We need a metal tracked chassis for the catalogue, the kind that steers like a tank. Schools and university labs buy it as the base for robots they build themselves, and teachers want one that shows how a real tracked vehicle works. It ships assembled. The customer adds a 12 V battery and a two-channel driver. The driver we sell limits each motor to 2.5 A and cuts off after 3 s at that limit. Plan on 500 a year.

It has to carry 15 kg. Our arms and sensor masts have a 100 mm round base, held by six M4 screws on a 71.5 mm circle, two of them on the lengthwise centreline, with a 12.5 mm hole in the middle. With full load it should do at least 0.15 m/s and turn on the spot on classroom vinyl (take friction as 0.7) within the motors' continuous rating. Short turns on carpet, friction about 1, must also work. It must reverse at full pull without throwing a track. It's for dry indoor floors, with 5 mm of clearance under everything but the tracks. It has to fit a storage tray 450 long, 310 wide and 120 high, without the payload, and stay under 5.5 kg so a pupil can lift it out. Tracks wear, so a teacher must be able to tighten them with ordinary hand tools and the tracks in place.

Our own shop has lathes, mills, saws, a router, presses, a laser, a press brake, welding bays, 3D printers and a paint line. Outside we can call on foundries, die casters, plastic and rubber moulders, forgers, wire and fastener makers, platers and anodisers.

The designer's answer:

**What the floor asks of the drives**

Payload and chassis together are about 20 kg, or 196 N. Turning on the spot is the hardest continuous duty, because the tracks scrub sideways. The load reaches the floor under six road wheels a side, spread over 160 mm and on average 48 mm from the middle. With tracks 209 mm apart, friction 0.7 asks 0.7 × 196 × 48 / 209 = 32 N of each track.

The sprocket moves 12 links of 10.65 mm a turn, an effective radius of 20.3 mm. That makes 0.64 N m, plus about 0.11 N m allowed for rolling losses: 0.75 N m per drive. On carpet at friction 1 the sum is 1.02 N m.

I choose a bought 12 V gearmotor with a 37 mm gearbox, 100:1 and 100 rpm. It gives 0.66 N m for each ampere over 0.2, so about 0.85 N m at its rated 1.5 A and 1.5 N m at the driver's 2.5 A. This rating is why the road wheels stand only 32 mm apart. At 38.8 mm they would fill the ground run better, but the turn on vinyl at full payload would take 0.89 N m, about 5% over the rating. The closer wheels leave room for nearly twice the rolling losses allowed, but let a tall payload tip forward or back sooner. The height and reach allowed must be worked out before release. Peak torque pulls 1.5 / 0.0203 = 74 N on a track. Speed is 12 × 10.65 × 100 / 60 = 213 mm/s.

Using the tray's full length would spread the wheels over about 209 mm and raise the turning torque to 0.95 N m, 11% above the rating. So the chassis stays shorter than it may be.

**Two pods and a low deck**

A single tub between the tracks is the simplest hull, but its wheel axles would overhang. If one wheel position takes a whole side's 98 N at a door strip, the lever of 25 mm puts 2.5 N m into thin sheet and 194 MPa into an M6 screw. I use two pods, open below, with a wall on each side of the road wheels. Each wheel axle is then held at both ends, and the bending halves.

The pods stand 155 mm apart. Two motors back to back take 129 mm over their tags, which leaves 26 mm for the leads. The deck joins the pods at 75.7 mm above the floor and carries the six M4 holes and the centre hole.

**Frame from one gauge of sheet**

All frame pieces are laser-cut from 1.9 mm steel, some are folded, and tabs locate most of them for welding. At 500 a year this needs no press tools. Powder coat follows welding.

Half the payload, 73.5 N, acting at the track centre 104.5 mm out, bends the deck by 7.7 N m. The bare sheet would see 96 MPa across its holes. Two skirts 16.1 mm deep run from pod to pod under its ends; even alone they would carry the moment at 47 MPa. Deck and skirts are therefore plain DC01.

The inner plates are S355. Behind the pod, each carries its sprocket 26 mm off the sheet, and peak pull plus track tension bends it to about 70 MPa just ahead of the gearbox. Each outer wall also has one 12 mm and four 3 mm holes for fittings.

**Bare bearings as wheels**

Turned wheels would need bearings inside them anyway. I let pairs of shielded ball bearings, 19 mm across, run directly on the track. Six pairs a side carry the ground run, 5 mm apart, with the links' guide horns passing between them.

Each pair is a cartridge on an aluminium sleeve, clamped by an M6 × 60 screw through both walls. The spacer between the bearings must stay thin, as the horns pass 0.3 mm under it. Its 0.7 mm wall takes the whole clamp, an estimated 5.6 kN or 284 MPa, so it is steel. Three pairs a side on M5 screws, overhung from ears of the inner plate, carry the upper run.

**Links by the ten thousand**

Each track has 78 links, so 78,000 are needed a year. A bent steel link would need several press stages to form its hinge, horn and sprocket windows. Die casting forms them in one shot, and only the pin holes are drilled. Zinc fills the thin knuckles well. It makes the two tracks about 1.4 kg by estimate, which the mass limit allows.

Headed steel pins of 1.5 mm are pressed into one link and turn in the next. The hinge pressure at peak pull is 74 / (2 × 9.8 × 1.5) = 2.5 MPa.

**The sprocket hangs on the gearbox**

Two stainless discs, tied by three standoffs, engage two rows of windows. A solid sprocket would have to be milled from a 43 mm bar for the same teeth. A brass hub with two set screws holds the discs on the 6 mm shaft.

The track pulls 21 mm beyond the gearbox's boss. Peak pull and about 5 N of set tension in each run give (74 + 10) × 21 / 21.2 = 83 MPa in the shaft. With the torque it is 103 MPa. Even mild steel endures about 180 MPa of reversed bending, but the load is more than such gearboxes are meant to carry for long life. An outboard bearing would need a bracket round the track and would close off the side. The overhang stays open: the gearbox's maker must state the bush's life at 84 N, 21 mm out, and if it is short, that bracket must come.

**An idler that does not yield**

In reverse the upper run pulls, and both runs load the idler with about 150 N. A free spring that held against this would keep some 75 N in each run even when parked, all of it on the overhung shaft. I use a screw.

The 50 mm idler turns in a bent S355 fork that slides in the doubled nose walls. Its M5 rod enters a long hexagon sleeve, turned by a screw at the pod's tail. One turn moves the fork 0.8 mm. It can go back 4.5 mm to close a new track and forward 10 mm, which takes up 20 / 78 = 0.26 mm of wear per hinge.

**Leads**

Each motor has one red and one black lead of 0.75 mm², ending bare at the deck's rear edge. A hole in each inner plate takes a tie. The motors face opposite ways, so one is wired reversed at the driver. The customer should add a fuse and a stop switch.

**Assembly and service**

1. Weld and coat the frame.
2. Fit the tension screws from the rear and their sleeves from the front, then the forks with their idlers.
3. Press the wheel cartridges together on the bench and put them in from below. Fit the top rollers.
4. Screw on the motors, push the sprockets home and tighten their set screws.
5. Pin the chains, wrap them round and close each with its last pin. Screw the forks out until the upper spans sag 1 to 2 mm, then lock the nuts.

For service, an 8 mm spanner reaches the tension screw and its lock nut from the side, with the track on.

**Check against the brief**

- Payload 15 kg: met by calculation for deck and skirts, at most 96 MPa where DC01 yields from about 140 MPa; the whole chassis is to be load-tested.
- Payload base: met. The deck is 154 mm long at its waist and 155 mm wide, for a 100 mm base.
- Speed: met, 0.21 m/s against 0.15 m/s. The 0.11 N m of rolling losses slows the motor by 0.17 / 5.3 = 3% from its nominal 100 rpm.
- Turning on vinyl: met by calculation at full payload, 0.75 against 0.85 N m.
- Short turns on carpet: to be tested. They need 1.02 N m, under the 1.5 N m peak but over the rating, so the motors must rest between turns.
- Reversing at full pull: to be tested. The locked idler frees no slack.
- Clearance 5 mm: met, 7.5 mm under the wheel lugs and 5.5 mm under the road wheels, which stand on the track.
- Tray: met. 391 × 275 × 98 mm in 450 × 310 × 120 mm, and 401 mm long with the take-up used.
- Mass under 5.5 kg: to be weighed. The pieces add up to about 5.05 kg, which is also the specified mass.
- Tightening by hand tools: met, with an 8 mm spanner.
- Showing how a tracked vehicle works: met for sprocket, idler, rollers and track, not for suspension. The buyer must be asked whether sprung wheels are needed.

The weak spots are the gearbox bush under its overhung load, and the set screws, whose grip at 1.5 N m is to be tested. There is no suspension, and a stone caught in the track meets an idler that cannot give way. For this the tensioner needs a spring, preloaded between stops to yield only well above 150 N; it isn't in the model yet. Pins held by retaining compound are slow to replace.

design.py (build123d, millimetres) builds the pieces and their assembly, and ends with product, the parts list, where each made piece names the folder of its shop programs. Its other words: bodies: what moves as one, the first standing still; joins: how the copies of a body hold; joints: a tree, each at 0 in the pose drawn; stops: copies that meet at the end of a range; loops: pins that close a linkage; couples: gears, screws, belts and cables; rolls: how it runs on the floor; cables: drawn only; order: each copy with the way it comes from, and how far; show: about six seconds of the product at work; along: threaded on before the wire is fixed; carries: the load of its use; yearly: how many are made in a year; spec: the ratings, loads, sizes and flows of such a product; drives: what moves each axis; tools: tool points with their payload. Part 1 of 2:

FILE: design.py
"""Tracked robot chassis. The nose points to -y; the robot's left side is +x."""
from functools import cache
from math import asin, atan2, cos, degrees, dist, hypot, pi, radians, sin, sqrt, tan

from build123d import *


# ---- Frame: welded from steel sheet of one gauge
T = 1.9  # 14 gauge, for 2 mm
BEND_R = 1.0
TAB_PLAY = 0.2
POD_IN, POD_W = 77.5, 54
POD_OUT = POD_IN + POD_W
POD_ROOM = POD_W - 2 * T
TRACK_X = POD_IN + POD_W / 2
NOSE_Y, STEP_Y, TAIL_Y = -167, -98, 123
SILL_Z, NOSE_Z, POD_Z, DECK_Z = 12, 57.7, 65.4, 75.7
NOSE_CHAMFER, CORNER_R = 5, 1.5
DECK_Y, WAIST_Y, WAIST_X = -STEP_Y, 77, 40.5
DECK_HOLE, DECK_BOLT, DECK_PCD = 12.5, 4.2, 71.5  # six M4 screws for the payload
TAB_YS, TAB_W = (-45, 45), 16  # tabs that locate deck and covers for welding
PORT_D, PORT_AT = 12, (1.5, 47)
FITTING_D, FITTING_YS, FITTING_Z = 3, (-77.5, -55, 58.5, 81), 55.3
TIE_D, TIE_AT = 4, (130, 44)  # takes a tie for the motor's leads
BULKHEAD_H, BULKHEAD_TAB = 27, (1.2, 4)
HORN_WAY_W, HORN_WAY_L = 12, 14  # a notch in the tail of a pod's top, under the track, where the guide horns pass as the rear span sags

# ---- Road wheels and top rollers: pairs of bare bearings, one each side of the guide horns
WHEEL_D, WHEEL_W, ROLLER_GAP = 19, 6, 17
WHEEL_GAP = 5  # close to the horns, so that the ground run stays in line in a turn
WHEEL_Z, WHEEL_PITCH, WHEEL_LUG_R = 15, 32, 7.5  # a pitch above about 37 would take the turn on the spot over the motors' rating
WHEEL_YS = [-67.5 + k * WHEEL_PITCH for k in range(6)]
ROLLER_Z, ROLLER_PITCH, EAR_R = 82, 90, 6
ROLLER_YS = [STEP_Y + EAR_R + k * ROLLER_PITCH for k in range(3)]
SPACER_D, ROLLER_BORE = 7.938, 5.2  # 5/16 inch bar
WHEEL_XS, ROLLER_XS = ((TRACK_X - gap / 2 - WHEEL_W, TRACK_X + gap / 2) for gap in (WHEEL_GAP, ROLLER_GAP))
BEARING_698, BEARING_635, BEARING_684 = (8, 11.5, 19, 6), (5, 9.6, 19, 6), (4, 5.6, 9, 4)  # bore, inner ring, outside, width
# A road wheel is one cartridge: two bearings and a spacer on a sleeve, held by a second spacer that is pressed on
SLEEVE_D, WHEEL_BORE, WHEEL_LEAD_IN, JOURNAL_LEAD_IN = 11.112, 6.2, 0.4, 0.3  # 7/16 inch bar
MID_SPACER_D = 9.525  # 3/8 inch bar: the guide horns pass 0.3 under it. Steel, as its thin wall bears the axle screw's clamp
JOURNAL_D, JOURNAL_SLIP, JOURNAL_PRESS, PRESSED_L = BEARING_698[0] + 0.005, BEARING_698[0] + 0.1, BEARING_698[0] - 0.03, 6
CARTRIDGE_PLAY = 0.4  # 0.28 between the coated walls, which the axle screw then draws in
SHOULDER_L = WHEEL_XS[0] - POD_IN - T - CARTRIDGE_PLAY / 2
JOURNAL_L = 2 * WHEEL_W + WHEEL_GAP + PRESSED_L

# ---- Track
LINKS, PITCH, LINK_W = 78, 10.65, 42
LINK_FLEX = (-70, 35)  # a free hinge folds so far toward the horns and toward the tread
KNUCKLE_R, OUTER_KNUCKLE_R, KNUCKLE_PLAY, PAD_Z = 1.6, 2, 0.25, 3.9
KNUCKLE_XS, SIDE_PLAY = (6.5, 16.5), 0.1  # the rear knuckles lie between these
WINDOW_X, WINDOW_Y = (11.9, 15.1), (3, 7.8)
PAD = [(5.9, -0.5), (5.9, 2.7), (14.9, 11.3), (13.2, 11.3), (7, 8.2)]
WING = [(LINK_W / 2, 1.2), (KNUCKLE_XS[1] - SIDE_PLAY, 8.2)]
WING_POCKET = [(16.1, 2.7), (18.9, 2.7), (16.1, 7)]
DIMPLE_D, DIMPLE_DEPTH, DIMPLE_Y = 2.2, 0.4, 4.4
HORN_H, HORN_BASE, HORN_TIP = 4.4, (3, 5.2), (1.8, 1.8)
CORE_X, CORE, CORE_DEPTH = 3.4, (2.9, 4.4), 3.8  # cored out behind the pad
DRAFT, ROOT_R = 2, 0.3
PIN_D, PIN_L, PIN_HEAD = 1.5, LINK_W - 0.5, (2.4, 0.5)
PIN_KNURL = (1.61, 3.5)  # crests and length of a straight knurl rolled up from the wire: only the crests cut into the zinc
FRONT_HOLE, REAR_HOLE = 1.55, 1.6  # the pin stands in the outer front knuckles, and the rear knuckles turn on it
REAR_HOLE_Y = PITCH - (REAR_HOLE - PIN_D) / 2  # short by the pin's play, so that a taut track has the sprocket's pitch
PIN_SLOT = 1.7  # the middle knuckle is cast as a hook, open toward the wheels, and needs no drill

# ---- Drive. Gearbox face of the 37 mm standard: six M3 on a 31 circle, boss 12 x 6 and shaft 6 x 21 at 7 off centre
DRIVE_Y, DRIVE_Z = 156.4, 31
SHAFT_OFFSET, SHAFT_TURN = 7, 195
MOTOR_Y = DRIVE_Y - SHAFT_OFFSET * cos(radians(SHAFT_TURN))
MOTOR_Z = DRIVE_Z - SHAFT_OFFSET * sin(radians(SHAFT_TURN))
MOTOR_SEAT_R, MOTOR_PCD = 22, 31
GEARBOX_D, GEARBOX_L, CAN_D, CAN_L = 37, 26.5, 35.8, 33
CAN_CAP_L, CAN_SEAM = 2.5, 0.4
BOSS_D, BOSS_L, BOSS_PLAY = 12, 6, 0.4  # the play leaves room for the coat
BUSH_D, FACE_PLATE_T = 9, 5  # the boss is the end of a bronze bush in the gearbox's face plate
SHAFT_D, SHAFT_L, SHAFT_FLAT, FLAT_L = 6, 21, 2.5, 12
TAG_R, TAG_L, RATIO = 11.7, 5, 100
TEETH, TOOTH_TURN = 12, 53
PITCH_R = PITCH / 2 / sin(pi / TEETH)
TOOTH = [(18, 2.1), (19.8, 1.6), (21.5, 0.5)]  # root, flank and tip: along the radius, half width
STANDOFF_L, STANDOFF_AF, STANDOFF_PCD = 25, 4.5, 22
DISC_XS = (TRACK_X - STANDOFF_L / 2 - T, TRACK_X + STANDOFF_L / 2)
NECK_D, NECK_L, HUB_X = 10, 2.5, POD_IN + BOSS_L + 1
HUB_D, SPIGOT_D, HUB_AF, HUB_KEY_L = 12, 10, 8, 1.7
HUB_L = DISC_XS[1] + HUB_KEY_L - HUB_X
HUB_BORE_L = POD_IN + SHAFT_L - HUB_X  # the shaft's end meets the bore's flat floor when the teeth are in line with the track
HUB_THREAD_L, HUB_DRILL_L, HUB_CHAMFER = 12, 15, 0.3
SET_SCREW_Z, SET_SCREW_L, SET_SCREW_TURNS = 10.5, 4, (60, 180)  # between the standoffs, the first on the shaft's flat

# ---- Idler and its tensioner
IDLER_D, IDLER_Y, IDLER_Z, IDLER_CHAMFER = 50, -175, 33, 0.3
IDLER_SEAT = BEARING_684[2] - 0.01  # press fit for the 684 bearings
IDLER_SEAT_L = BEARING_684[3] + 0.1  # they are pressed in on a pilot, by both rings, until they meet the spacer, so the axle's clamp spares their balls
IDLER_SPACER = (5.8, 4.2, 12.5)  # outside, bore, length
IDLER_W = IDLER_SPACER[2] + 2 * BEARING_684[3]
GROOVE_W, GROOVE_DEPTH, IDLER_BORE = 4.6, 5.5, 7.8
FORK_ROOM = IDLER_W + 2 * IDLER_SPACER[2]
FORK_H, FORK_TIP, FORK_TIP_R, FORK_BACK = 10, 6.5, 1, 32
FORK_BEND_R, FORK_BACK_H, FORK_BACK_WS = 3, 24, (36, 14)  # the back is higher in its middle, where the rod pushes
GUIDE_SLOT_Y, GUIDE_PLAY = -132, 0.7  # with room for the coat and for welding
# The fork's M5 rod screws into a long hexagon sleeve. A screw that is jammed in the sleeve's other end stands out of the pod's tail, where an
# 8 mm spanner reaches its head and its lock nut from the side with the track on. Locked, the idler yields neither way
ROD_L, ROD_PITCH, TAKE_UP = 60, 0.8, 10  # forward by TAKE_UP, nearly two links of wear, the rod still has 8.6 of thread in the sleeve
TENSION_AF, TENSION_L, TENSION_THREAD_L, TENSION_DRILL_L, TENSION_HOLE = 7.938, 218, 25, 28, 9.8  # 5/16 inch hexagon; its hole in the bulkhead
TENSION_FACE_D, TENSION_SCREW_L, TENSION_HEAD_GAP = 7.8, 25, 1.6
TAUT = 0.08  # the idler meets the links so far ahead of where it is drawn

# ---- Fasteners
CLEAR = {3: 3.4, 4: 4.5, 5: 5.3, 6: 6.4}
CAP = {3: (5.5, 2.5), 4: (7, 3), 5: (8.5, 4), 6: (10, 5)}  # ISO 4762: head, key
LOCKNUT = {4: (7, 3.2, 5), 5: (8, 4.7, 6.2), 6: (10, 4.4, 6)}  # across flats, hexagon's height, height
NUT_M5, BOLT_M5 = (8, 4.7, 4.7), (8, 3.5)  # likewise
LOW_HEAD_M3, MOTOR_SCREW_L = (5.5, 2, 2), 5  # DIN 7984: head, key, height; the track passes 2.1 from these heads
WASHER_M6, LOCK_WASHER_M6 = (6.4, 12, 1.6), (6.1, 9.9, 1.6)  # bore, outside, thickness

ON_FLOOR = (Align.CENTER, Align.CENTER, Align.MIN)
HANGING = (Align.CENTER, Align.CENTER, Align.MAX)


# ---- The run of the track
def track_line(sag, turn):
    """The closed line of the pins' centres as (y, z) points, from the sprocket forward under the wheels and back over the rollers. The four upper spans sag."""
    ride = WHEEL_D / 2 + KNUCKLE_R
    wheels = [
        (DRIVE_Y, DRIVE_Z, PITCH_R),
        (WHEEL_YS[-1] + 0.8 * PITCH, WHEEL_Z - ride, 0),
        (WHEEL_YS[0] - 0.8 * PITCH, WHEEL_Z - ride, 0),
        (IDLER_Y, IDLER_Z, hypot(IDLER_D / 2 + KNUCKLE_R + 0.04, PITCH / 2)),
        *[(y, ROLLER_Z, ride + lift) for y, lift in zip(ROLLER_YS, (0.85, 0.1, 1.05))],  # a straight link stands off where the run turns
    ]
    leave = [atan2(b[1] - a[1], b[0] - a[0]) + pi / 2 + asin((b[2] - a[2]) / dist(a[:2], b[:2])) for a, b in zip(wheels, wheels[1:] + wheels[:1])]
    start = radians(TOOTH_TURN - 3.5 * 360 / TEETH + turn)
    arcs = [(wheels[0], start, leave[0]), *zip(wheels[1:], leave, leave[1:]), (wheels[0], leave[-1], start)]
    line = []
    for n, ((y, z, r), first, last) in enumerate(arcs):
        wrap = (first - last + 0.1) % (2 * pi) - 0.1
        arc = [(y + r * cos(first - wrap * k / 300), z + r * sin(first - wrap * k / 300)) for k in range(301 if r else 1)]
        if n > 3:
            (y0, z0), (y1, z1) = line[-1], arc[0]
            line += [(y0 + (y1 - y0) * k / 100, z0 + (z1 - z0) * k / 100 - sag * sin(pi * k / 100) ** 2) for k in range(1, 100)]
        line += arc
    return line


def step_off(line):
    """LINKS + 1 points along the line, one pitch apart."""
    pins = [line[0]]
    for a, b in zip(line * 2, (line * 2)[1:]):
        while len(pins) <= LINKS and dist(pins[-1], b) >= PITCH:
            way = ((b[0] - a[0]) / dist(a, b), (b[1] - a[1]) / dist(a, b))
            along = (pins[-1][0] - a[0]) * way[0] + (pins[-1][1] - a[1]) * way[1]
            along += sqrt(PITCH**2 - dist(pins[-1], a) ** 2 + along**2)
            pins.append((a[0] + along * way[0], a[1] + along * way[1]))
    return pins


@cache
def laid_track(turn):
    """The pins' centres at the sag at which the last link just reaches the first pin, with the sprocket turned by less than a tooth."""
    least, most = 0, 4
    while most - least > 1e-4:
        sag = (least + most) / 2
        pins = step_off(track_line(sag, turn))[:LINKS]
        least, most = (least, sag) if dist(pins[-1], pins[0]) > PITCH else (sag, most)
    return pins


def heading(pins, k):
    """The way that link k points, in degrees from the rear toward the top."""
    (y0, z0), (y1, z1) = pins[k], pins[(k + 1) % LINKS]
    return degrees(atan2(z1 - z0, y1 - y0))


def flex(pins):
    """The angle of each link against the one before it."""
    return [(heading(pins, k) - heading(pins, k - 1) + 180) % 360 - 180 for k in range(LINKS)]


PINS = laid_track(0)
FORK_TRAVEL = NOSE_Y - IDLER_Y - CAP[4][0] / 2  # back, until the axle's head meets the nose
COLLAR_Y = TAIL_Y - T - NUT_M5[2]


# ---- Frame. Side plates are drawn flat: X is the robot's y, Y its height
NOSE = [(STEP_Y, NOSE_Z), (NOSE_Y, NOSE_Z), (NOSE_Y, SILL_Z + NOSE_CHAMFER), (NOSE_Y + NOSE_CHAMFER, SILL_Z)]


def tangent_to_seat(y, z, hand):
    """Where a line from (y, z) touches the round end of the motor seat, above (1) or below (-1)."""
    angle = atan2(z - MOTOR_Z, y - MOTOR_Y) - hand * (pi / 2 - asin(MOTOR_SEAT_R / dist((y, z), (MOTOR_Y, MOTOR_Z))))
    return MOTOR_Y + MOTOR_SEAT_R * cos(angle), MOTOR_Z + MOTOR_SEAT_R * sin(angle)


def wall_features(outline):
    """What both walls of a pod have: the nose's rounded corners, and a lug and a hole for each axle."""
    with BuildSketch() as wall:
        add(outline)
        fillet(wall.vertices().filter_by_position(Axis.X, NOSE_Y, NOSE_Y + NOSE_CHAMFER), CORNER_R)
        with Locations([(y, WHEEL_Z) for y in WHEEL_YS]):
            Circle(WHEEL_LUG_R)
            Circle(CLEAR[6] / 2, mode=Mode.SUBTRACT)
    return wall.sketch


def make_inner_plate():
    above, below = tangent_to_seat(DECK_Y, DECK_Z, 1), tangent_to_seat(TAIL_Y, SILL_Z, -1)
    with BuildSketch() as outline:
        with BuildLine():
            Polyline(above, (DECK_Y, DECK_Z), (STEP_Y, DECK_Z), *NOSE, (TAIL_Y, SILL_Z), below)
            ThreePointArc(below, (MOTOR_Y + MOTOR_SEAT_R, MOTOR_Z), above)
        make_face()
    wall = wall_features(outline.sketch)
    with BuildPart() as plate:
        with BuildSketch():
            add(wall)
            with Locations([(y, ROLLER_Z) for y in ROLLER_YS]):
                Rectangle(2 * EAR_R, ROLLER_Z - DECK_Z, align=(Align.CENTER, Align.MAX))
                Circle(EAR_R)
                Circle(CLEAR[5] / 2, mode=Mode.SUBTRACT)
            with Locations([(y, DECK_Z) for y in TAB_YS]):
                Rectangle(TAB_W + TAB_PLAY, 2 * T, mode=Mode.SUBTRACT)
            with Locations([(y, POD_Z - T / 2) for y in TAB_YS]):
                Rectangle(TAB_W + TAB_PLAY, T + TAB_PLAY, mode=Mode.SUBTRACT)
            with Locations((TAIL_Y - T / 2, IDLER_Z)):
                Rectangle(T + TAB_PLAY, BULKHEAD_TAB[1] + TAB_PLAY, mode=Mode.SUBTRACT)
            with Locations(TIE_AT):
                Circle(TIE_D / 2, mode=Mode.SUBTRACT)
            with Locations((DRIVE_Y, DRIVE_Z)):
                Circle((BOSS_D + BOSS_PLAY) / 2, mode=Mode.SUBTRACT)
            with Locations((MOTOR_Y, MOTOR_Z)), PolarLocations(MOTOR_PCD / 2, 6, SHAFT_TURN + 30):
                Circle(CLEAR[3] / 2, mode=Mode.SUBTRACT)
        extrude(amount=T)
    return plate.part


def cover_wall():
    """The outer wall of a pod, up to where its fold begins."""
    fold = POD_Z - T - BEND_R
    with BuildSketch() as outline:
        Polygon((TAIL_Y, fold), (STEP_Y, fold), *NOSE, (TAIL_Y, SILL_Z), align=None)
        fillet(outline.vertices().group_by(Axis.X)[-1].sort_by(Axis.Y)[0], CORNER_R)
    plain = wall_features(outline.sketch)
    with BuildSketch() as wall:
        add(plain)
        with Locations(PORT_AT):
            Circle(PORT_D / 2, mode=Mode.SUBTRACT)
        with Locations([(y, FITTING_Z) for y in FITTING_YS]):
            Circle(FITTING_D / 2, mode=Mode.SUBTRACT)
        with Locations((STEP_Y + T / 2, IDLER_Z)):
            Rectangle(T + TAB_PLAY, BULKHEAD_TAB[1] + TAB_PLAY, mode=Mode.SUBTRACT)
    return wall.sketch


def make_left_cover():
    """Outer wall and top of a pod in one fold. The wall's inner face is Z = 0, and the top points to -Z."""
    wall = cover_wall()
    with BuildPart() as cover:
        extrude(wall, amount=T, dir=(0, 0, 1))
        with BuildSketch(Plane.YZ.offset(STEP_Y)):
            with Locations((POD_Z - T - BEND_R, -BEND_R)):
                Circle(BEND_R + T)
                Circle(BEND_R, mode=Mode.SUBTRACT)
                Rectangle(BEND_R + T, BEND_R + T, align=Align.MIN, mode=Mode.INTERSECT)
            with Locations((POD_Z, -BEND_R)):
                Rectangle(T, POD_ROOM - BEND_R, align=Align.MAX)
        extrude(amount=TAIL_Y - STEP_Y)
        with Locations([(y, POD_Z - T / 2, -POD_ROOM) for y in TAB_YS]):
            Box(TAB_W, T, T, align=HANGING)
        with BuildSketch(Plane.XZ.offset(-POD_Z)), Locations((TAIL_Y, -POD_ROOM / 2)):
            SlotOverall(2 * HORN_WAY_L, HORN_WAY_W)
        extrude(amount=T, mode=Mode.SUBTRACT)
    return cover.part


def make_right_cover():
    left = make_left_cover()
    with BuildPart() as cover:
        mirror(left, about=Plane.XY)
    return cover.part


def make_fork_guide():
    """Doubles a nose wall; an arm of the fork slides in its slot."""
    with BuildPart() as guide:
        with BuildSketch() as outline:
            Polygon(*NOSE, (STEP_Y, SILL_Z), align=None)
            with Locations((NOSE_Y, IDLER_Z)):
                Rectangle(2 * (GUIDE_SLOT_Y - NOSE_Y), FORK_H + GUIDE_PLAY, mode=Mode.SUBTRACT)
            fillet(outline.vertices().filter_by_position(Axis.X, NOSE_Y, GUIDE_SLOT_Y), CORNER_R)
        extrude(amount=T)
    return guide.part


def cross_wall(tab, hole):
    """Stands across a pod on the tensioner's axis, with a tab toward +X."""
    with BuildPart() as wall:
        with BuildSketch():
            Rectangle(POD_ROOM, BULKHEAD_H)
            with Locations((POD_ROOM / 2, 0)):
                Rectangle(2 * tab, BULKHEAD_TAB[1])
            Circle(hole / 2, mode=Mode.SUBTRACT)
        extrude(amount=T)
    return wall.part


def make_bulkhead():
    """Ties the walls of a pod together behind the fork guides, and guides the tension sleeve. Its tab enters the outer wall."""
    return cross_wall(BULKHEAD_TAB[0], TENSION_HOLE)


def make_tail_wall():
    # Takes the tensioner's thrust and braces the motor seat; its tab is plug-welded flush in the inner plate
    return cross_wall(T, CLEAR[5])


def make_deck():
    edge = [(POD_IN, DECK_Y), (WAIST_X, WAIST_Y), (-WAIST_X, WAIST_Y), (-POD_IN, DECK_Y)]
    with BuildPart() as deck:
        with BuildSketch():
            Polygon(*edge, *[(-x, -y) for x, y in edge], align=None)
            with Locations([(0, y) for y in TAB_YS]):
                Rectangle(2 * (POD_IN + T), TAB_W)
            Circle(DECK_HOLE / 2, mode=Mode.SUBTRACT)
            with PolarLocations(DECK_PCD / 2, 6, 90):
                Circle(DECK_BOLT / 2, mode=Mode.SUBTRACT)
        extrude(amount=T)
    return deck.part


SKIRT_H = DECK_Z - T - NOSE_Z
SKIRT_ANGLE = degrees(atan2(DECK_Y - WAIST_Y, POD_IN - WAIST_X))
SKIRT_LEG = hypot(DECK_Y - WAIST_Y, POD_IN - WAIST_X) - T * tan(radians(SKIRT_ANGLE))  # its square end just meets the inner plate


def make_skirt():
    """A strip under the deck's waist. Its show face is Y = 0, and the legs bend toward +Y."""
    c, s = cos(radians(SKIRT_ANGLE)), sin(radians(SKIRT_ANGLE))
    tip = (WAIST_X + SKIRT_LEG * c, SKIRT_LEG * s)
    half = [(WAIST_X + T * tan(radians(SKIRT_ANGLE / 2)), -T), (tip[0] + T * s, tip[1] - T * c), tip, (WAIST_X, 0)]
    with BuildPart() as skirt:
        with BuildSketch() as plan:
            Polygon(*half, *[(-x, y) for x, y in reversed(half)], align=None)
            fillet(plan.vertices().filter_by_position(Axis.Y, -0.01, 0.01), BEND_R)
            fillet(plan.vertices().group_by(Axis.Y)[0], BEND_R + T)
        extrude(amount=SKIRT_H)
    return skirt.part


# ---- Idler
def both_sides(half):
    return [*half, *[(-x, y) for x, y in reversed(half)]]


FORK_BACK_OUTLINE = both_sides([(FORK_BACK_WS[1] / 2, -FORK_BACK_H / 2), (FORK_BACK_WS[0] / 2, -FORK_H / 2), (FORK_BACK_WS[0] / 2, FORK_H / 2), (FORK_BACK_WS[1] / 2, FORK_BACK_H / 2)])


def make_fork():
    """A bent strip with the idler's axle along X through the origin and its back toward +Y."""
    with BuildPart() as fork:
        with BuildSketch() as plan:
            with Locations((0, -FORK_TIP)):
                Rectangle(FORK_ROOM + 2 * T, FORK_TIP + FORK_BACK + T, align=(Align.CENTER, Align.MIN))
                Rectangle(FORK_ROOM, FORK_TIP + FORK_BACK, align=(Align.CENTER, Align.MIN), mode=Mode.SUBTRACT)
            fillet(plan.vertices().group_by(Axis.Y)[1], FORK_BEND_R)
            fillet(plan.vertices().group_by(Axis.Y)[-1], FORK_BEND_R + T)
        extrude(amount=FORK_H / 2, both=True)
        fillet(fork.edges().filter_by(Axis.X).group_by(Axis.Y)[0], FORK_TIP_R)
        with BuildSketch(Plane.XZ.offset(-FORK_BACK)):
            Polygon(*FORK_BACK_OUTLINE, align=None)
        extrude(amount=T, dir=(0, 1, 0))
        Cylinder(CLEAR[4] / 2, POD_W, rotation=(0, 90, 0), mode=Mode.SUBTRACT)
        with Locations((0, FORK_BACK, 0)):
            Cylinder(CLEAR[5] / 2, 4 * T, rotation=(90, 0, 0), mode=Mode.SUBTRACT)
    return fork.part


def make_idler():
    with BuildPart() as idler:
        Cylinder(IDLER_D / 2, IDLER_W)
        with Locations((0, 0, IDLER_W / 2), Location((0, 0, -IDLER_W / 2), (180, 0, 0))):
            CounterBoreHole(IDLER_BORE / 2, IDLER_SEAT / 2, IDLER_SEAT_L, IDLER_W)
        chamfer(idler.edges().filter_by(GeomType.CIRCLE).filter_by(lambda e: abs(e.arc_center.Z) > IDLER_W / 2 - 0.01), IDLER_CHAMFER)
        with BuildSketch():
            Circle(IDLER_D)
            Circle(IDLER_D / 2 - GROOVE_DEPTH, mode=Mode.SUBTRACT)
        extrude(amount=GROOVE_W / 2, both=True, mode=Mode.SUBTRACT)
    return idler.part


def ring(bore, outside, length):
    with BuildPart() as tube:
        with BuildSketch():
            Circle(outside / 2)
            Circle(bore / 2, mode=Mode.SUBTRACT)
        extrude(amount=length)
    return tube.part


def drill_hole(d, depth, point):
    """A blind hole from Z = 0 upward, full to depth, that ends in the drill's point."""
    with BuildPart() as hole:
        with BuildSketch(Plane.XZ):
            Polygon((0, 0), (d / 2, 0), (d / 2, depth), (0, depth + d / 2 / tan(radians(point / 2))), align=None)
        revolve(axis=Axis.Z)
    return hole.part


def make_tension_sleeve():
    """Hexagon bar, tapped M5 alike at both ends."""
    core, corner = drill_hole(4.2, TENSION_DRILL_L, 140), TENSION_AF / sqrt(3)
    with BuildPart() as sleeve:
        Cylinder(corner + 0.1, TENSION_L, align=ON_FLOOR)
        chamfer(sleeve.edges().filter_by(GeomType.CIRCLE), corner + 0.1 - TENSION_FACE_D / 2)
        with BuildSketch():
            RegularPolygon(TENSION_AF / 2, 6, major_radius=False)
        extrude(amount=TENSION_L, mode=Mode.INTERSECT)
        with Locations((0, 0, 0), Location((0, 0, TENSION_L), (180, 0, 0))):
            Cylinder(2.5, TENSION_THREAD_L, align=ON_FLOOR, mode=Mode.SUBTRACT)
            add(core, mode=Mode.SUBTRACT)
    return sleeve.part


def make_idler_spacer():
    return ring(IDLER_SPACER[1], IDLER_SPACER[0], IDLER_SPACER[2])


def make_wheel_sleeve():
    """Bears on the pod's inner wall at Z = 0; its journal carries both 698 bearings and both spacers."""
    with BuildPart() as sleeve:
        Cylinder(SLEEVE_D / 2, SHOULDER_L, align=ON_FLOOR)
        chamfer(sleeve.edges().sort_by(Axis.Z)[0], WHEEL_LEAD_IN)
        Cylinder(JOURNAL_D / 2, SHOULDER_L + JOURNAL_L, align=ON_FLOOR)
        with Locations((0, 0, SHOULDER_L + JOURNAL_L)):
            Hole(WHEEL_BORE / 2)
        chamfer(sleeve.edges().group_by(Axis.Z)[-1], JOURNAL_LEAD_IN)
    return sleeve.part


def make_wheel_side_spacer():
    """Pressed on the sleeve's journal up to the outer bearing; its chamfered end leads between the walls."""
    with BuildPart() as spacer:
        Cylinder(SLEEVE_D / 2, SHOULDER_L, align=ON_FLOOR)
        with Locations((0, 0, SHOULDER_L)):
            Hole(JOURNAL_PRESS / 2)
        chamfer(spacer.edges().group_by(Axis.Z)[-1].sort_by(SortBy.RADIUS)[-1], WHEEL_LEAD_IN)
    return spacer.part


def make_wheel_mid_spacer():
    return ring(JOURNAL_SLIP, MID_SPACER_D, WHEEL_GAP)


def make_roller_side_spacer():
    return ring(ROLLER_BORE, SPACER_D, ROLLER_XS[0] - POD_IN - T)


def make_roller_mid_spacer():
    return ring(ROLLER_BORE, SPACER_D, ROLLER_GAP)


# ---- Sprocket
def make_hub():
    """Bored for the 6 mm motor shaft at Z = 0, and pushed home on it; tapped M6 at the other end, where the outer disc is clamped on a shoulder and driven by two flats."""
    core = drill_hole(5, HUB_DRILL_L, 118)
    with BuildPart() as hub:
        Cylinder(NECK_D / 2, NECK_L, align=ON_FLOOR)
        with Locations((0, 0, NECK_L)):
            Cylinder(HUB_D / 2, HUB_L - HUB_KEY_L - NECK_L, align=ON_FLOOR)
        chamfer(hub.edges().filter_by(GeomType.CIRCLE).group_by(Axis.Z)[1].sort_by(SortBy.RADIUS)[-1], HUB_CHAMFER)
        with Locations((0, 0, HUB_L)):
            Cylinder(SPIGOT_D / 2, HUB_KEY_L, align=HANGING)
        Cylinder(SHAFT_D / 2, HUB_BORE_L, align=ON_FLOOR, mode=Mode.SUBTRACT)
        with Locations(Location((0, 0, HUB_L), (180, 0, 0))):
            Cylinder(3, HUB_THREAD_L, align=ON_FLOOR, mode=Mode.SUBTRACT)
            add(core, mode=Mode.SUBTRACT)
        ends = hub.edges().filter_by(GeomType.CIRCLE).group_by(Axis.Z)
        chamfer(ends[0] + ends[-1], HUB_CHAMFER)
        with Locations((0, 0, HUB_L)), GridLocations(HUB_AF + HUB_D, 0, 2, 1):
            Box(HUB_D, HUB_D, HUB_KEY_L, align=HANGING, mode=Mode.SUBTRACT)
        with Locations([Pos(0, 0, SET_SCREW_Z) * Rot(0, 0, turn) for turn in SET_SCREW_TURNS]):
            Cylinder(1.5, HUB_D, rotation=(0, 90, 0), align=ON_FLOOR, mode=Mode.SUBTRACT)
    return hub.part


def on_set_screw(turn, r):
    """A point of the hub on a set screw's axis, r from the middle."""
    return [round(r * cos(radians(turn)), 4), round(r * sin(radians(turn)), 4), SET_SCREW_Z]


def sprocket_disc(seat, across_flats):
    (root, half), flank, tip = TOOTH
    with BuildPart() as disc:
        with BuildSketch():
            with BuildLine():
                ThreePointArc((root, -half), (flank[0], -flank[1]), (tip[0], -tip[1]))
                Line((tip[0], -tip[1]), tip)
                ThreePointArc(tip, flank, (root, half))
                Line((root, half), (root, -half))
            tooth = make_face(mode=Mode.PRIVATE)
            Circle(hypot(root, half))
            with PolarLocations(0, TEETH):
                add(tooth)
            with PolarLocations(STANDOFF_PCD / 2, 3):
                Circle(CLEAR[3] / 2, mode=Mode.SUBTRACT)
        extrude(amount=T)
        with BuildSketch():
            Circle((seat + TAB_PLAY) / 2)
            Rectangle(across_flats + TAB_PLAY, 2 * HUB_D, mode=Mode.INTERSECT)
        extrude(amount=T, mode=Mode.SUBTRACT)
    return disc.part


def make_inner_disc():
    return sprocket_disc(HUB_D, 2 * HUB_D)


def make_outer_disc():
    return sprocket_disc(SPIGOT_D, HUB_AF)


# ---- Track
def slot_blade():
    """The blade of the lower die that forms the middle knuckle's slot."""
    r = PIN_SLOT / 2
    foot = r + OUTER_KNUCKLE_R * tan(radians(DRAFT))
    with BuildPart() as blade:
        with BuildSketch(Plane.YZ):
            with BuildLine():
                Polyline((-r, 0), (-foot, -OUTER_KNUCKLE_R), (foot, -OUTER_KNUCKLE_R), (r, 0))
                ThreePointArc((r, 0), (0, r), (-r, 0))
            make_face()
        extrude(amount=KNUCKLE_XS[0], both=True)
    return blade.part


def link_casting():
    """Front pin along X through the origin, rear pin at Y = PITCH, tread toward +Z. The die parts at Z = 0."""
    inner, outer = KNUCKLE_XS
    notch = KNUCKLE_R + KNUCKLE_PLAY
    front, rear, blade = -OUTER_KNUCKLE_R - KNUCKLE_PLAY, PITCH + notch, slot_blade()
    plan = [(inner - SIDE_PLAY, front), (inner - SIDE_PLAY, notch), (outer + SIDE_PLAY, notch), (outer + SIDE_PLAY, front), (LINK_W / 2, front), *WING,
            (outer - SIDE_PLAY, rear), (inner + SIDE_PLAY, rear), (inner + SIDE_PLAY, PITCH - notch)]
    (x0, x1), (y0, y1) = WINDOW_X, WINDOW_Y
    window = [(x0, y0), (x1, y0), (x1, y1), (x0, y1)]
    pocket = [(inner - 1, y0), *window[1:3], (x0 - 2, y1)]
    with BuildPart() as rounds:
        with BuildSketch(Plane.YZ), Locations((PITCH / 2, 0)):
            SlotCenterToCenter(PITCH, 2 * KNUCKLE_R)
        extrude(amount=LINK_W, both=True)
        with BuildSketch(Plane.YZ.offset(outer + SIDE_PLAY)):
            Circle(OUTER_KNUCKLE_R)
        mirror(extrude(amount=LINK_W / 2 - outer), about=Plane.YZ)
    with BuildPart() as link:
        with BuildSketch():
            Polygon(*both_sides(plan), align=None)
        extrude(amount=-front, both=True, taper=DRAFT)
        add(rounds.part, mode=Mode.INTERSECT)
        for outline, way in ((pocket, 1), (WING_POCKET, 1), (window, -1)):
            with BuildSketch():
                Polygon(*outline, align=None)
                mirror(about=Plane.YZ)
            extrude(amount=notch, dir=(0, 0, way), taper=-DRAFT, mode=Mode.SUBTRACT)
        with BuildSketch():
            Polygon(*both_sides(PAD), align=None)
        extrude(amount=PAD_Z, taper=DRAFT)
        for size, z in ((HORN_BASE, -KNUCKLE_R), (HORN_TIP, -KNUCKLE_R - HORN_H)):
            with BuildSketch(Plane.XY.offset(z)), Locations((0, PITCH / 2)):
                Rectangle(*size)
        loft()
        fillet(link.edges(Select.LAST).group_by(Axis.Z)[-1], ROOT_R)
        with BuildSketch(Plane.XY.offset(-KNUCKLE_R)), Locations((CORE_X, PITCH / 2), (-CORE_X, PITCH / 2)):
            Rectangle(*CORE)
        extrude(amount=CORE_DEPTH, taper=2 * DRAFT, mode=Mode.SUBTRACT)
        fillet(link.edges(Select.LAST).filter_by_position(Axis.Z, 0, PAD_Z), ROOT_R)
        with Locations((0, DIMPLE_Y, PAD_Z)):
            Cone(DIMPLE_D / 2 - 0.2, DIMPLE_D / 2, DIMPLE_DEPTH, align=HANGING, mode=Mode.SUBTRACT)
        add(blade, mode=Mode.SUBTRACT)
    return link.part


def make_link():
    casting = link_casting()
    with BuildPart() as link:
        add(casting)
        for y, d in ((0, FRONT_HOLE), (REAR_HOLE_Y, REAR_HOLE)):
            with Locations((0, y, 0)):
                Cylinder(d / 2, LINK_W + 1, rotation=(0, 90, 0), mode=Mode.SUBTRACT)
    return link.part


PIN_PROFILE = [(0, PIN_HEAD[1]), (PIN_HEAD[0] / 2, PIN_HEAD[1]), (PIN_HEAD[0] / 2, 0), (PIN_KNURL[0] / 2, 0), (PIN_KNURL[0] / 2, -PIN_KNURL[1]),
               (PIN_D / 2, -PIN_KNURL[1] - 0.3), (PIN_D / 2, 0.5 - PIN_L), (PIN_D / 2 - 0.25, -PIN_L), (0, -PIN_L)]


def make_pin():
    """Head on Z = 0. The knurl, drawn at its crests, is pressed into the link's outer knuckle with a drop of retaining compound."""
    with BuildPart() as pin:
        with BuildSketch(Plane.XZ):
            Polygon(*PIN_PROFILE, align=None)
        revolve(axis=Axis.Z)
    return pin.part


# ---- Bought: the gearmotor
def make_gearbox():
    with BuildPart() as gearbox:
        Cylinder(GEARBOX_D / 2, GEARBOX_L, align=HANGING)
        chamfer(gearbox.edges().filter_by(GeomType.CIRCLE), 0.4)
        with Locations((0, 0, -FACE_PLATE_T)):
            Cylinder(GEARBOX_D / 2 - 0.6, GEARBOX_L - 7.5, align=HANGING, mode=Mode.SUBTRACT)
            with PolarLocations(MOTOR_PCD / 2, 3, 60):  # posts between the plates
                Cylinder(2, GEARBOX_L - 7.5, align=HANGING)
            for angle, depth in ((112, 15.5), (168, 12), (224, 8.5), (280, 5)):  # four cluster gears on their pins
                with PolarLocations(10.3, 1, angle):
                    Cylinder(1, GEARBOX_L - 7.5, align=HANGING)
                    with Locations((0, 0, -depth)):
                        Cylinder(6.5, 2, align=HANGING)
                        Cylinder(3, 4, align=ON_FLOOR)
        with Locations((SHAFT_OFFSET, 0, 0)):
            CounterBoreHole(2, BUSH_D / 2, FACE_PLATE_T, GEARBOX_L - 0.5)
        with PolarLocations(MOTOR_PCD / 2, 6, 30):
            Hole(1.5, 4)
        with Locations((0, 0, -GEARBOX_L)):
            Cylinder(4, 2.5, align=ON_FLOOR, mode=Mode.SUBTRACT)
    return gearbox.part


def make_output_bush():
    with BuildPart() as bush:
        Cylinder(BOSS_D / 2, BOSS_L, align=ON_FLOOR)
        chamfer(bush.edges().sort_by(Axis.Z)[-1], 0.5)
        Cylinder(BUSH_D / 2, FACE_PLATE_T, align=HANGING)
        Cylinder(SHAFT_D / 2, 2 * BOSS_L, mode=Mode.SUBTRACT)
    return bush.part


def make_output_shaft():
    with BuildPart() as shaft:
        Cylinder(SHAFT_D / 2 - 0.01, SHAFT_L, align=ON_FLOOR)
        chamfer(shaft.edges().sort_by(Axis.Z)[-1], 0.4)
        Cylinder(SHAFT_D / 2 - 0.01, GEARBOX_L - 2.6, align=HANGING)
        Cylinder(1.98, GEARBOX_L - 0.6, align=HANGING)
        with Locations((0, 0, -5.1)):
            Cylinder(8, 3.5, align=HANGING)  # last gear
        with Locations((SHAFT_FLAT + SHAFT_D / 2, 0, SHAFT_L)):
            Box(SHAFT_D, SHAFT_D, FLAT_L, align=HANGING, mode=Mode.SUBTRACT)
    return shaft.part


def make_motor_can():
    """Drawn can with its two magnets, end cap, bushes and solder tags; its face is Z = 0."""
    with BuildPart() as can:
        Cylinder(CAN_D / 2, CAN_L, align=HANGING)
        fillet(can.edges().filter_by(GeomType.CIRCLE), 0.8)
        with BuildSketch(Plane.XY.offset(CAN_CAP_L - CAN_L)):
            Circle(CAN_D / 2)
            Circle(CAN_D / 2 - CAN_SEAM / 2, mode=Mode.SUBTRACT)
        extrude(amount=CAN_SEAM, mode=Mode.SUBTRACT)
        Cylinder(4, 2, align=ON_FLOOR)
        with Locations((0, 0, -CAN_L)):
            Cone(3, 4.5, 2.5, align=HANGING)
            with GridLocations(2 * TAG_R, 0, 2, 1):
                Box(2.8, 0.6, TAG_L, align=HANGING)
        with Locations((0, 0, -1.5)):
            Cylinder(CAN_D / 2 - 1, CAN_L - 4, align=HANGING, mode=Mode.SUBTRACT)
        with BuildSketch(Plane.XY.offset(-4)):
            Circle(CAN_D / 2 - 1)
            Circle(11.9, mode=Mode.SUBTRACT)
            Rectangle(CAN_D, 8, mode=Mode.SUBTRACT)
        extrude(amount=-18)
        with Locations((0, 0, 2)):
            Hole(1, CAN_L + 3)
    return can.part


def make_motor_rotor():
    """Shaft, wound armature, commutator and pinion."""
    with BuildPart() as rotor:
        for d, top, length in ((1.96, 7, CAN_L + 7.8), (7.4, 7.5, 4.5), (4, -1.6, CAN_L - 4.2), (19, -3, 20), (23, -6, 14), (7, -23, 5)):
            with Locations((0, 0, top)):
                Cylinder(d / 2, length, align=HANGING)
    return rotor.part


# ---- Bought: standard parts
def cap_screw(d, length, low_head=None):
    head, key, height = low_head or (*CAP[d], d)
    with BuildPart() as screw:
        Cylinder(head / 2, height, align=ON_FLOOR)
        Cylinder(d / 2, length, align=HANGING)
        rims = screw.edges().filter_by(GeomType.CIRCLE).sort_by(Axis.Z)
        chamfer([rims[0], rims[-1]], 0.1 * d)
        with BuildSketch(Plane.XY.offset(height)):
            RegularPolygon(key / 2, 6, major_radius=False)
        extrude(amount=-0.55 * height, mode=Mode.SUBTRACT)
    return screw.part


def set_screw(d, length):
    with BuildPart() as screw:
        Cylinder(d / 2, length, align=HANGING)
        chamfer(screw.edges().sort_by(Axis.Z)[0], 0.12 * d)
        with BuildSketch():
            RegularPolygon(d / 4, 6, major_radius=False)
        extrude(amount=-0.39 * d, mode=Mode.SUBTRACT)
    return screw.part


def nut(d, flats, hexagon, height):
    """A hexagon nut; above the hexagon, the collar that is rolled over a nylon insert."""
    corner, edge = flats / sqrt(3), flats / 16
    with BuildPart() as part:
        with BuildSketch():
            RegularPolygon(flats / 2, 6, major_radius=False)
        extrude(amount=hexagon)
        with BuildSketch(Plane.XZ):
            Polygon((0, 0), (flats / 2 - 0.05, 0), (corner + 0.05, edge), (corner + 0.05, hexagon - edge), (flats / 2 - 0.05, hexagon), (0, hexagon), align=None)
        revolve(axis=Axis.Z, mode=Mode.INTERSECT)
        if height > hexagon:
            Cylinder(0.47 * flats, height, align=ON_FLOOR)
            fillet(part.edges().sort_by(Axis.Z)[-1], 0.08 * flats)
            with Locations((0, 0, height)):
                Cylinder(0.37 * flats, 0.4, align=HANGING, mode=Mode.SUBTRACT)
        Cylinder(d / 2, height, align=ON_FLOOR, mode=Mode.SUBTRACT)
    return part.part


def hexagon_bolt(d, flats, height, length):
    head = nut(d, flats, height, height)
    with BuildPart() as bolt:
        add(head)
        with Locations((0, 0, height)):
            Cylinder(d / 2, height + length, align=HANGING)
        chamfer(bolt.edges().sort_by(Axis.Z)[0], 0.12 * d)
    return bolt.part


def make_standoff():
    with BuildPart() as standoff:
        with BuildSketch():
            RegularPolygon(STANDOFF_AF / 2, 6, major_radius=False, rotation=30)
            Circle(1.5, mode=Mode.SUBTRACT)
        extrude(amount=STANDOFF_L)
    return standoff.part


def inner_ring(bore, shoulder, outside, width):
    return ring(bore, shoulder, width)


def outer_ring(bore, shoulder, outside, width):
    """With its two shields, which lie a little below its faces and have a crimped groove round their rim."""
    with BuildPart() as part:
        Cylinder(outside / 2, width, align=ON_FLOOR)
        chamfer(part.edges().filter_by(GeomType.CIRCLE), 0.25)
        with Locations((0, 0, width), Rot(180, 0, 0)):
            CounterBoreHole(shoulder / 2 + 0.05, 0.43 * outside, 0.3, width)
        with BuildSketch(Plane.XY.offset(0.3), Plane.XY.offset(width - 0.3)):
            Circle(0.43 * outside)
            Circle(0.39 * outside, mode=Mode.SUBTRACT)
        extrude(amount=0.2, both=True, mode=Mode.SUBTRACT)
    return part.part


# ---- Places
SIDES = {"left": 1, "right": -1}


def outward(side, x, y, z, turn=0):
    """A place x from the middle on that side, with Z pointing out and X turned from the rear toward the top."""
    return Plane((side * x, y, z), x_dir=(0, cos(radians(turn)), sin(radians(turn))), z_dir=(side, 0, 0)).location


def inward(side, x, y, z, turn=0):
    return outward(side, x, y, z, turn) * Rot(180, 0, 0)


def upright(x):
    """A side plate that is drawn flat, with its Z = 0 face at x."""
    return Plane.YZ.offset(x).location


def rearward(side, y):
    """On the axis of a tension rod, with Z pointing to the rear."""
    return Pos(side * TRACK_X, y, IDLER_Z) * Rot(-90, 0, 0)


def on_drive(side, x):
    return outward(side, x, DRIVE_Y, DRIVE_Z, TOOTH_TURN)


def on_motor(side, x):
    return outward(side, x, MOTOR_Y, MOTOR_Z, SHAFT_TURN)


def on_track(side, k):
    return Pos(side * TRACK_X, *PINS[k]) * Rot(heading(PINS, k), 0, 0)

BOTH = SIDES.values()
WHEELS = [(side, y) for side in BOTH for y in WHEEL_YS]
ROLLERS = [(side, y) for side in BOTH for y in ROLLER_YS]
FORK_X = TRACK_X - FORK_ROOM / 2
IDLER_BEARING_XS = (TRACK_X - IDLER_W / 2, TRACK_X + IDLER_SPACER[2] / 2)
IDLER_SPACER_XS = (FORK_X, TRACK_X - IDLER_SPACER[2] / 2, TRACK_X + IDLER_W / 2)
CAN_X = POD_IN - GEARBOX_L

if __name__ == "__main__":
    inner_plate, left_cover, right_cover, deck, skirt = make_inner_plate(), make_left_cover(), make_right_cover(), make_deck(), make_skirt()
    guide, bulkhead, tail_wall, fork, idler = make_fork_guide(), make_bulkhead(), make_tail_wall(), make_fork(), make_idler()
    tension_sleeve, wheel_sleeve, bush = make_tension_sleeve(), make_wheel_sleeve(), make_output_bush()
    wheel_side, wheel_mid, roller_side, roller_mid = make_wheel_side_spacer(), make_wheel_mid_spacer(), make_roller_side_spacer(), make_roller_mid_spacer()
    idler_spacer, hub, inner_disc, outer_disc, link, pin = make_idler_spacer(), make_hub(), make_inner_disc(), make_outer_disc(), make_link(), make_pin()
    gearbox, shaft, can, rotor, standoff = make_gearbox(), make_output_shaft(), make_motor_can(), make_motor_rotor(), make_standoff()
    wheel_race, roller_race, idler_race = (inner_ring(*b) for b in (BEARING_698, BEARING_635, BEARING_684))
    wheel, roller, idler_bearing = (outer_ring(*b) for b in (BEARING_698, BEARING_635, BEARING_684))
    m6x60, m6x12, m5x50, m4x55 = cap_screw(6, 60), cap_screw(6, 12), cap_screw(5, 50), cap_screw(4, 55)
    rod, tension_screw = (hexagon_bolt(5, *BOLT_M5, length) for length in (ROD_L, TENSION_SCREW_L))
    m3x5, m3x8, grub = cap_screw(3, MOTOR_SCREW_L, LOW_HEAD_M3), cap_screw(3, 8), set_screw(3, SET_SCREW_L)
    lock4, lock5, lock6 = (nut(d, *LOCKNUT[d]) for d in (4, 5, 6))
    nut5, washer6, lock_washer = nut(5, *NUT_M5), ring(*WASHER_M6), ring(*LOCK_WASHER_M6)
    motor_holes, disc_holes = PolarLocations(MOTOR_PCD / 2, 6, 30).locations, PolarLocations(STANDOFF_PCD / 2, 3).locations
    disc_face = DISC_XS[1] + T
    assembly = Compound(children=[
        Pos(0, 0, DECK_Z - T) * deck,  # Deck-1
        *[Rot(0, 0, turn) * Pos(0, WAIST_Y, NOSE_Z) * skirt for turn in (180, 0)],  # Skirt
        *[upright(x) * inner_plate for x in (POD_IN, -POD_IN - T)],  # Inner plate
        upright(POD_OUT - T) * left_cover,  # Left cover-1
        upright(T - POD_OUT) * right_cover,  # Right cover-1
        *[upright(s * x - T / 2) * guide for s in BOTH for x in (POD_IN + 1.5 * T, POD_OUT - 1.5 * T)],  # Fork guide
        *[rearward(s, STEP_Y) * Rot(0, 0, 90 - 90 * s) * bulkhead for s in BOTH],  # Bulkhead
        *[rearward(s, TAIL_Y - T) * Rot(0, 0, 90 + 90 * s) * tail_wall for s in BOTH],  # Tail wall
        *[Pos(s * TRACK_X, IDLER_Y, IDLER_Z) * fork for s in BOTH],  # Fork
        *[rearward(s, IDLER_Y + FORK_BACK) * Rot(180, 0, 0) * rod for s in BOTH],  # Tension rod
        *[rearward(s, IDLER_Y + FORK_BACK + T) * nut5 for s in BOTH],  # Rod nut
        *[rearward(s, COLLAR_Y - TENSION_L) * tension_sleeve for s in BOTH],  # Tension sleeve
        *[rearward(s, COLLAR_Y) * nut5 for s in BOTH],  # Collar nut
        *[rearward(s, TAIL_Y) * nut5 for s in BOTH],  # Tension nut
        *[rearward(s, TAIL_Y + NUT_M5[2] + TENSION_HEAD_GAP) * tension_screw for s in BOTH],  # Tension screw
        *[outward(s, TRACK_X, IDLER_Y, IDLER_Z) * idler for s in BOTH],  # Idler
        *[outward(s, x, IDLER_Y, IDLER_Z) * idler_bearing for s in BOTH for x in IDLER_BEARING_XS],  # Idler bearing
        *[outward(s, x, IDLER_Y, IDLER_Z) * idler_race for s in BOTH for x in IDLER_BEARING_XS],  # Idler inner ring
        *[outward(s, x, IDLER_Y, IDLER_Z) * idler_spacer for s in BOTH for x in IDLER_SPACER_XS],  # Idler spacer
        *[outward(s, FORK_X + FORK_ROOM + T, IDLER_Y, IDLER_Z) * m4x55 for s in BOTH],  # Idler axle
        *[inward(s, FORK_X - T, IDLER_Y, IDLER_Z, 90) * lock4 for s in BOTH],  # Idler nut
        *[outward(s, x, y, WHEEL_Z) * wheel for s, y in WHEELS for x in WHEEL_XS],  # Road wheel
        *[outward(s, x, y, WHEEL_Z) * wheel_race for s, y in WHEELS for x in WHEEL_XS],  # Wheel inner ring
        *[outward(s, WHEEL_XS[0] - SHOULDER_L, y, WHEEL_Z) * wheel_sleeve for s, y in WHEELS],  # Wheel sleeve
        *[outward(s, WHEEL_XS[1] + WHEEL_W, y, WHEEL_Z) * wheel_side for s, y in WHEELS],  # Wheel side spacer
        *[outward(s, WHEEL_XS[0] + WHEEL_W, y, WHEEL_Z) * wheel_mid for s, y in WHEELS],  # Wheel mid spacer
        *[outward(s, POD_OUT, y, WHEEL_Z) * m6x60 for s, y in WHEELS],  # Wheel axle
        *[inward(s, POD_IN, y, WHEEL_Z) * lock6 for s, y in WHEELS],  # Wheel nut
        *[outward(s, x, y, ROLLER_Z) * roller for s, y in ROLLERS for x in ROLLER_XS],  # Top roller
        *[outward(s, x, y, ROLLER_Z) * roller_race for s, y in ROLLERS for x in ROLLER_XS],  # Roller inner ring
        *[outward(s, POD_IN + T, y, ROLLER_Z) * roller_side for s, y in ROLLERS],  # Roller side spacer
        *[outward(s, ROLLER_XS[0] + WHEEL_W, y, ROLLER_Z) * roller_mid for s, y in ROLLERS],  # Roller mid spacer
        *[outward(s, ROLLER_XS[1] + WHEEL_W, y, ROLLER_Z) * m5x50 for s, y in ROLLERS],  # Roller axle
        *[inward(s, POD_IN, y, ROLLER_Z) * lock5 for s, y in ROLLERS],  # Roller nut
        *[on_motor(s, POD_IN) * gearbox for s in BOTH],  # Gearbox
        *[on_drive(s, POD_IN) * bush for s in BOTH],  # Output bush
        *[on_motor(s, CAN_X) * can for s in BOTH],  # Motor can
        *[on_motor(s, CAN_X) * rotor for s in BOTH],  # Motor rotor
        *[on_drive(s, POD_IN) * Rot(0, 0, SET_SCREW_TURNS[0]) * shaft for s in BOTH],  # Output shaft
        *[on_motor(s, POD_IN + T) * hole * m3x5 for s in BOTH for hole in motor_holes],  # Motor screw
        *[on_drive(s, HUB_X) * hub for s in BOTH],  # Hub
        *[on_drive(s, HUB_X + SET_SCREW_Z) * Rot(0, 0, turn) * Pos(r + SET_SCREW_L, 0, 0) * Rot(0, 90, 0) * grub for s in BOTH for turn, r in zip(SET_SCREW_TURNS, (SHAFT_FLAT, SHAFT_D / 2))],  # Set screw
        *[on_drive(s, DISC_XS[0]) * inner_disc for s in BOTH],  # Inner disc
        *[on_drive(s, DISC_XS[1]) * outer_disc for s in BOTH],  # Outer disc
        *[on_drive(s, DISC_XS[0] + T) * hole * standoff for s in BOTH for hole in disc_holes],  # Standoff
        *[on_drive(s, x) * hole * Rot(flip, 0, 0) * m3x8 for s in BOTH for x, flip in ((DISC_XS[0], 180), (disc_face, 0)) for hole in disc_holes],  # Disc screw
        *[on_drive(s, disc_face) * washer6 for s in BOTH],  # Hub washer
        *[on_drive(s, disc_face + WASHER_M6[2]) * lock_washer for s in BOTH],  # Hub lock washer
        *[on_drive(s, disc_face + WASHER_M6[2] + LOCK_WASHER_M6[2]) * m6x12 for s in BOTH],  # Hub screw
        *[on_track(s, k) * link for s in BOTH for k in range(LINKS)],  # Track link
        *[outward(s, TRACK_X + LINK_W / 2, *PINS[k]) * pin for s in BOTH for k in range(LINKS)],  # Track pin
    ])


# ---- The product
def made(folder, material, finish):
    return {"folder": folder, "material": material, "finish": finish}


def copies(piece, per_group, group):
    """The names of the copies of a piece that belong to one side or one axle, counted from 0."""
    return [f"{piece}-{group * per_group + k + 1}" for k in range(per_group)]


def tapped(d, pitch, start, end):
    return {"male": False, "d": d, "pitch": pitch, "from": start, "to": end}


BLACK, ANODISED = "#1b1d24 paint", "#1b1d24 anodised"
GEARMOTOR = f"JGB37-3530 DC gear motor 12 V with {RATIO}:1 spur gearbox, 100 rpm, 1.5 A rated, 5.5 A stall"
pieces = {
    "Deck": made("deck", "steel DC01", BLACK),
    "Skirt": made("skirt", "steel DC01", BLACK),
    "Inner plate": made("inner_plate", "structural steel S355", BLACK),  # its ears and motor seat carry overhung loads
    "Left cover": made("left_cover", "steel DC01", BLACK),
    "Right cover": made("right_cover", "steel DC01", BLACK),
    "Fork guide": made("fork_guide", "steel DC01", BLACK),
    "Bulkhead": made("bulkhead", "steel DC01", BLACK),
    "Tail wall": made("tail_wall", "structural steel S355", BLACK),
    "Fork": made("fork", "structural steel S355", BLACK),
    "Tension sleeve": {**made("tension_sleeve", "aluminium 6061-T6", "aluminium"), "threads": [
        tapped(5, ROD_PITCH, [0, 0, 0], [0, 0, TENSION_THREAD_L]), tapped(5, ROD_PITCH, [0, 0, TENSION_L], [0, 0, TENSION_L - TENSION_THREAD_L])]},
    "Idler": made("idler", "aluminium 6061-T6", ANODISED),
    "Idler spacer": made("idler_spacer", "free-cutting steel 11SMnPb30", "blackened steel"),
    "Wheel sleeve": made("wheel_sleeve", "aluminium 6061-T6", "aluminium"),
    "Wheel side spacer": made("wheel_side_spacer", "aluminium 6061-T6", "aluminium"),
    "Wheel mid spacer": made("wheel_mid_spacer", "free-cutting steel 11SMnPb30", "blackened steel"),
    "Roller side spacer": made("roller_side_spacer", "aluminium 6061-T6", "aluminium"),
    "Roller mid spacer": made("roller_mid_spacer", "aluminium 6061-T6", "aluminium"),
    "Hub": {**made("hub", "brass C360", "brass"), "threads": [
        tapped(6, 1, [0, 0, HUB_L], [0, 0, HUB_L - HUB_THREAD_L]),
        *[tapped(3, 0.5, on_set_screw(turn, HUB_D / 2), on_set_screw(turn, SHAFT_D / 2)) for turn in SET_SCREW_TURNS]]},
    "Inner disc": made("inner_disc", "stainless steel 304", "stainless steel"),
    "Outer disc": made("outer_disc", "stainless steel 304", "stainless steel"),
    "Track link": made("track_link", "zinc", BLACK),  # Zamak 3
    "Track pin": made("track_pin", "cold-heading steel C10C", "blackened steel"),
    "Gearbox": {"bought": GEARMOTOR, "material": "steel", "finish": "chrome", "grams": 83, "threads": [
        tapped(3, 0.5, [*at, 0], [*at, -3.5]) for at in [(MOTOR_PCD / 2 * cos(radians(a)), MOTOR_PCD / 2 * sin(radians(a))) for a in range(30, 360, 60)]]},
    "Output bush": {"bought": GEARMOTOR, "material": "bronze", "finish": "brass", "grams": 5},
    "Output shaft": {"bought": GEARMOTOR, "material": "steel", "finish": "steel", "grams": 12},
    "Motor can": {"bought": GEARMOTOR, "material": "steel", "finish": "zinc steel", "grams": 62},
    "Motor rotor": {"bought": GEARMOTOR, "material": "steel", "finish": "copper", "grams": 33},
    "Road wheel": {"bought": "BEARING 698", "grams": 5.2},
    "Wheel inner ring": {"bought": "BEARING 698", "grams": 2},
    "Top roller": {"bought": "ball bearing 635-ZZ, 5 x 19 x 6", "material": "steel", "finish": "steel", "grams": 6.3},
    "Roller inner ring": {"bought": "ball bearing 635-ZZ, 5 x 19 x 6", "material": "steel", "finish": "steel", "grams": 2.2},
    "Idler bearing": {"bought": "BEARING 684"},
    "Idler inner ring": {"bought": "BEARING 684"},
    "Standoff": {"bought": "hexagon standoff M3 x 25, female both ends", "material": "brass", "finish": "brass", "grams": 2.5, "threads": [
        tapped(3, 0.5, [0, 0, 0], [0, 0, 8]), tapped(3, 0.5, [0, 0, STANDOFF_L], [0, 0, STANDOFF_L - 8])]},
    "Wheel axle": {"bought": "ISO4762 M6x60", "finish": "stainless steel"},
    "Wheel nut": {"bought": "nylon-insert nut DIN 985 M6", "material": "stainless steel", "finish": "stainless steel", "grams": 2.4, "threads": [tapped(6, 1, [0, 0, 0], [0, 0, LOCKNUT[6][1]])]},
    "Roller axle": {"bought": "ISO4762 M5x50", "finish": "stainless steel"},
    "Roller nut": {"bought": "ISO7040 M5", "finish": "stainless steel"},
    "Idler axle": {"bought": "ISO4762 M4x55", "finish": "blackened steel"},
    "Idler nut": {"bought": "ISO10511 M4", "finish": "blackened steel"},
    "Tension rod": {"bought": f"ISO4017 M5x{ROD_L}", "finish": "blackened steel"},
    "Tension screw": {"bought": f"ISO4017 M5x{TENSION_SCREW_L}", "finish": "blackened steel"},
    "Rod nut": {"bought": "ISO4032 M5", "finish": "blackened steel"},
    "Collar nut": {"bought": "ISO4032 M5", "finish": "blackened steel"},
    "Tension nut": {"bought": "ISO4032 M5", "finish": "blackened steel"},
    "Motor screw": {"bought": f"low-head socket cap screw DIN 7984 M3x{MOTOR_SCREW_L}", "material": "stainless steel", "finish": "stainless steel", "grams": 0.6, "threads": [
        {**tapped(3, 0.5, [0, 0, 0], [0, 0, -MOTOR_SCREW_L]), "male": True}]},
    "Set screw": {"bought": f"ISO4026 M3x{SET_SCREW_L}", "finish": "blackened steel"},
    "Disc screw": {"bought": "ISO4762 M3x8", "finish": "stainless steel"},
    "Hub washer": {"bought": "ISO7089 M6", "finish": "stainless steel"},
    "Hub lock washer": {"bought": "spring washer DIN 7980 M6", "material": "stainless steel", "finish": "stainless steel", "grams": 0.6},
    "Hub screw": {"bought": "ISO4762 M6x12", "finish": "stainless steel"},
}

bodies = {"frame": ["Deck-1"]}
joins, joints, loops, stops, couples, drives, order, cables = [], [], [], [], [], [], [], []
ACROSS, REAR, FRONT, BELOW = [1, 0, 0], [0, 1, 0], [0, -1, 0], [0, 0, -1]


def hinge(name, on, x, y, z):
    return {"name": name, "type": "hinge", "on": on, "moves": name, "at": [x, y, z], "axis": ACROSS}


def put(names, way=None, travel=None):
    return {"put": names, "from": way, "travel": travel} if way else {"put": names}


def of_side(n, *kinds):
    return [f"{kind}-{n + 1}" for kind in kinds]


def list_pod(n, name, side):
    """MIG stitch welds; the frame is powder-coated when both pods are on."""
    out, cover = [side, 0, 0], f"{name.title()} cover-1"
    (plate, wall, tail), (guide_in, guide_out) = of_side(n, "Inner plate", "Bulkhead", "Tail wall"), copies("Fork guide", 2, n)
    joins.extend([a, b, "weld"] for a, b in (
        (guide_in, plate), (guide_out, cover), (wall, plate), (wall, cover), (tail, plate), (tail, cover), (cover, plate),
        (plate, "Deck-1"), ("Skirt-1", plate), ("Skirt-2", plate)))
    order.extend([
        {"group": f"{name} cover", "steps": [put([cover]), put([guide_out], [-side, 0, 0], 60), put([wall], [-side, 0, 0], 60)]},
        {"group": f"{name} pod", "steps": [put([plate]), put([guide_in], out, 10), put([tail], out, 10), put([f"@{name} cover"], out, 20)]},
        put([f"@{name} pod"], out, 20)])


def list_idler(n, name, side):
    """Rod nut, collar nut and idler nut are set with medium threadlocker, and the sleeve is jammed on the collar nut with the strong grade.
    The tension screw draws the idler back to close the track, then pushes it out until the upper spans sag 1 to 2 (about 5 N), and the tension nut locks it."""
    out, back, x = [side, 0, 0], [-side, 0, 0], side * TRACK_X
    fork, idler, adjuster, lead = f"{name} fork", f"{name} idler", f"{name} adjuster", -ROD_PITCH / 360
    rings, races, tubes = copies("Idler bearing", 2, n), copies("Idler inner ring", 2, n), copies("Idler spacer", 3, n)
    bodies[adjuster] = of_side(n, "Tension sleeve", "Tension screw", "Collar nut", "Tension nut")
    bodies[fork] = of_side(n, "Fork", "Tension rod", "Rod nut", "Idler axle", "Idler nut") + races + tubes
    bodies[idler] = of_side(n, "Idler") + rings
    joins.extend([r, *of_side(n, "Idler"), "press"] for r in rings)
    joints.extend([{**hinge(adjuster, "frame", x, TAIL_Y, IDLER_Z), "axis": REAR, "range": [FORK_TRAVEL / lead, -TAUT / lead], "holds_by": of_side(n, "Tension nut", "Tail wall")},
                   {"name": fork, "type": "slide", "on": "frame", "moves": fork, "at": [x, IDLER_Y, IDLER_Z], "axis": REAR, "range": [-TAUT, FORK_TRAVEL]},
                   hinge(idler, fork, x, IDLER_Y, IDLER_Z)])
    couples.append({"follows": fork, "drive": adjuster, "ratio": lead, "between": of_side(n, "Tension rod", "Tension sleeve")})
    nose_link = copies("Track link", LINKS, n)[min(range(LINKS), key=lambda k: abs(heading(PINS, k) - 90))]
    # The new track, with its pins' play taken up, is the forward stop. As it wears, the fork is screwed after it by up to TAKE_UP.
    stops.extend([{"joint": fork, "at": -TAUT, "between": [*of_side(n, "Idler"), nose_link]},
                  {"joint": fork, "at": FORK_TRAVEL, "between": [*of_side(n, "Idler axle"), f"{name.title()} cover-1"]}])
    order.extend([
        {"group": f"{name} tension screw", "steps": [put(of_side(n, "Tension screw")), put(of_side(n, "Tension nut"), FRONT, 30)]},
        put([f"@{name} tension screw"], REAR, 30), put(of_side(n, "Collar nut"), FRONT, 20), put(of_side(n, "Tension sleeve"), FRONT, 290),
        {"group": idler, "steps": [put(of_side(n, "Idler")), put([rings[0], races[0]], back, 10), put([tubes[1]], out, 25), put([rings[1], races[1]], out, 10)]},
        {"group": fork, "steps": [
            put(of_side(n, "Fork")), put(of_side(n, "Tension rod"), FRONT, 70), put(of_side(n, "Rod nut"), REAR, 65),
            put([f"@{idler}"], FRONT, 40), put([tubes[0], tubes[2]], FRONT, 40), put(of_side(n, "Idler axle"), out, 60), put(of_side(n, "Idler nut"), back, 15)]},
        put([f"@{fork}"], FRONT, 100)])
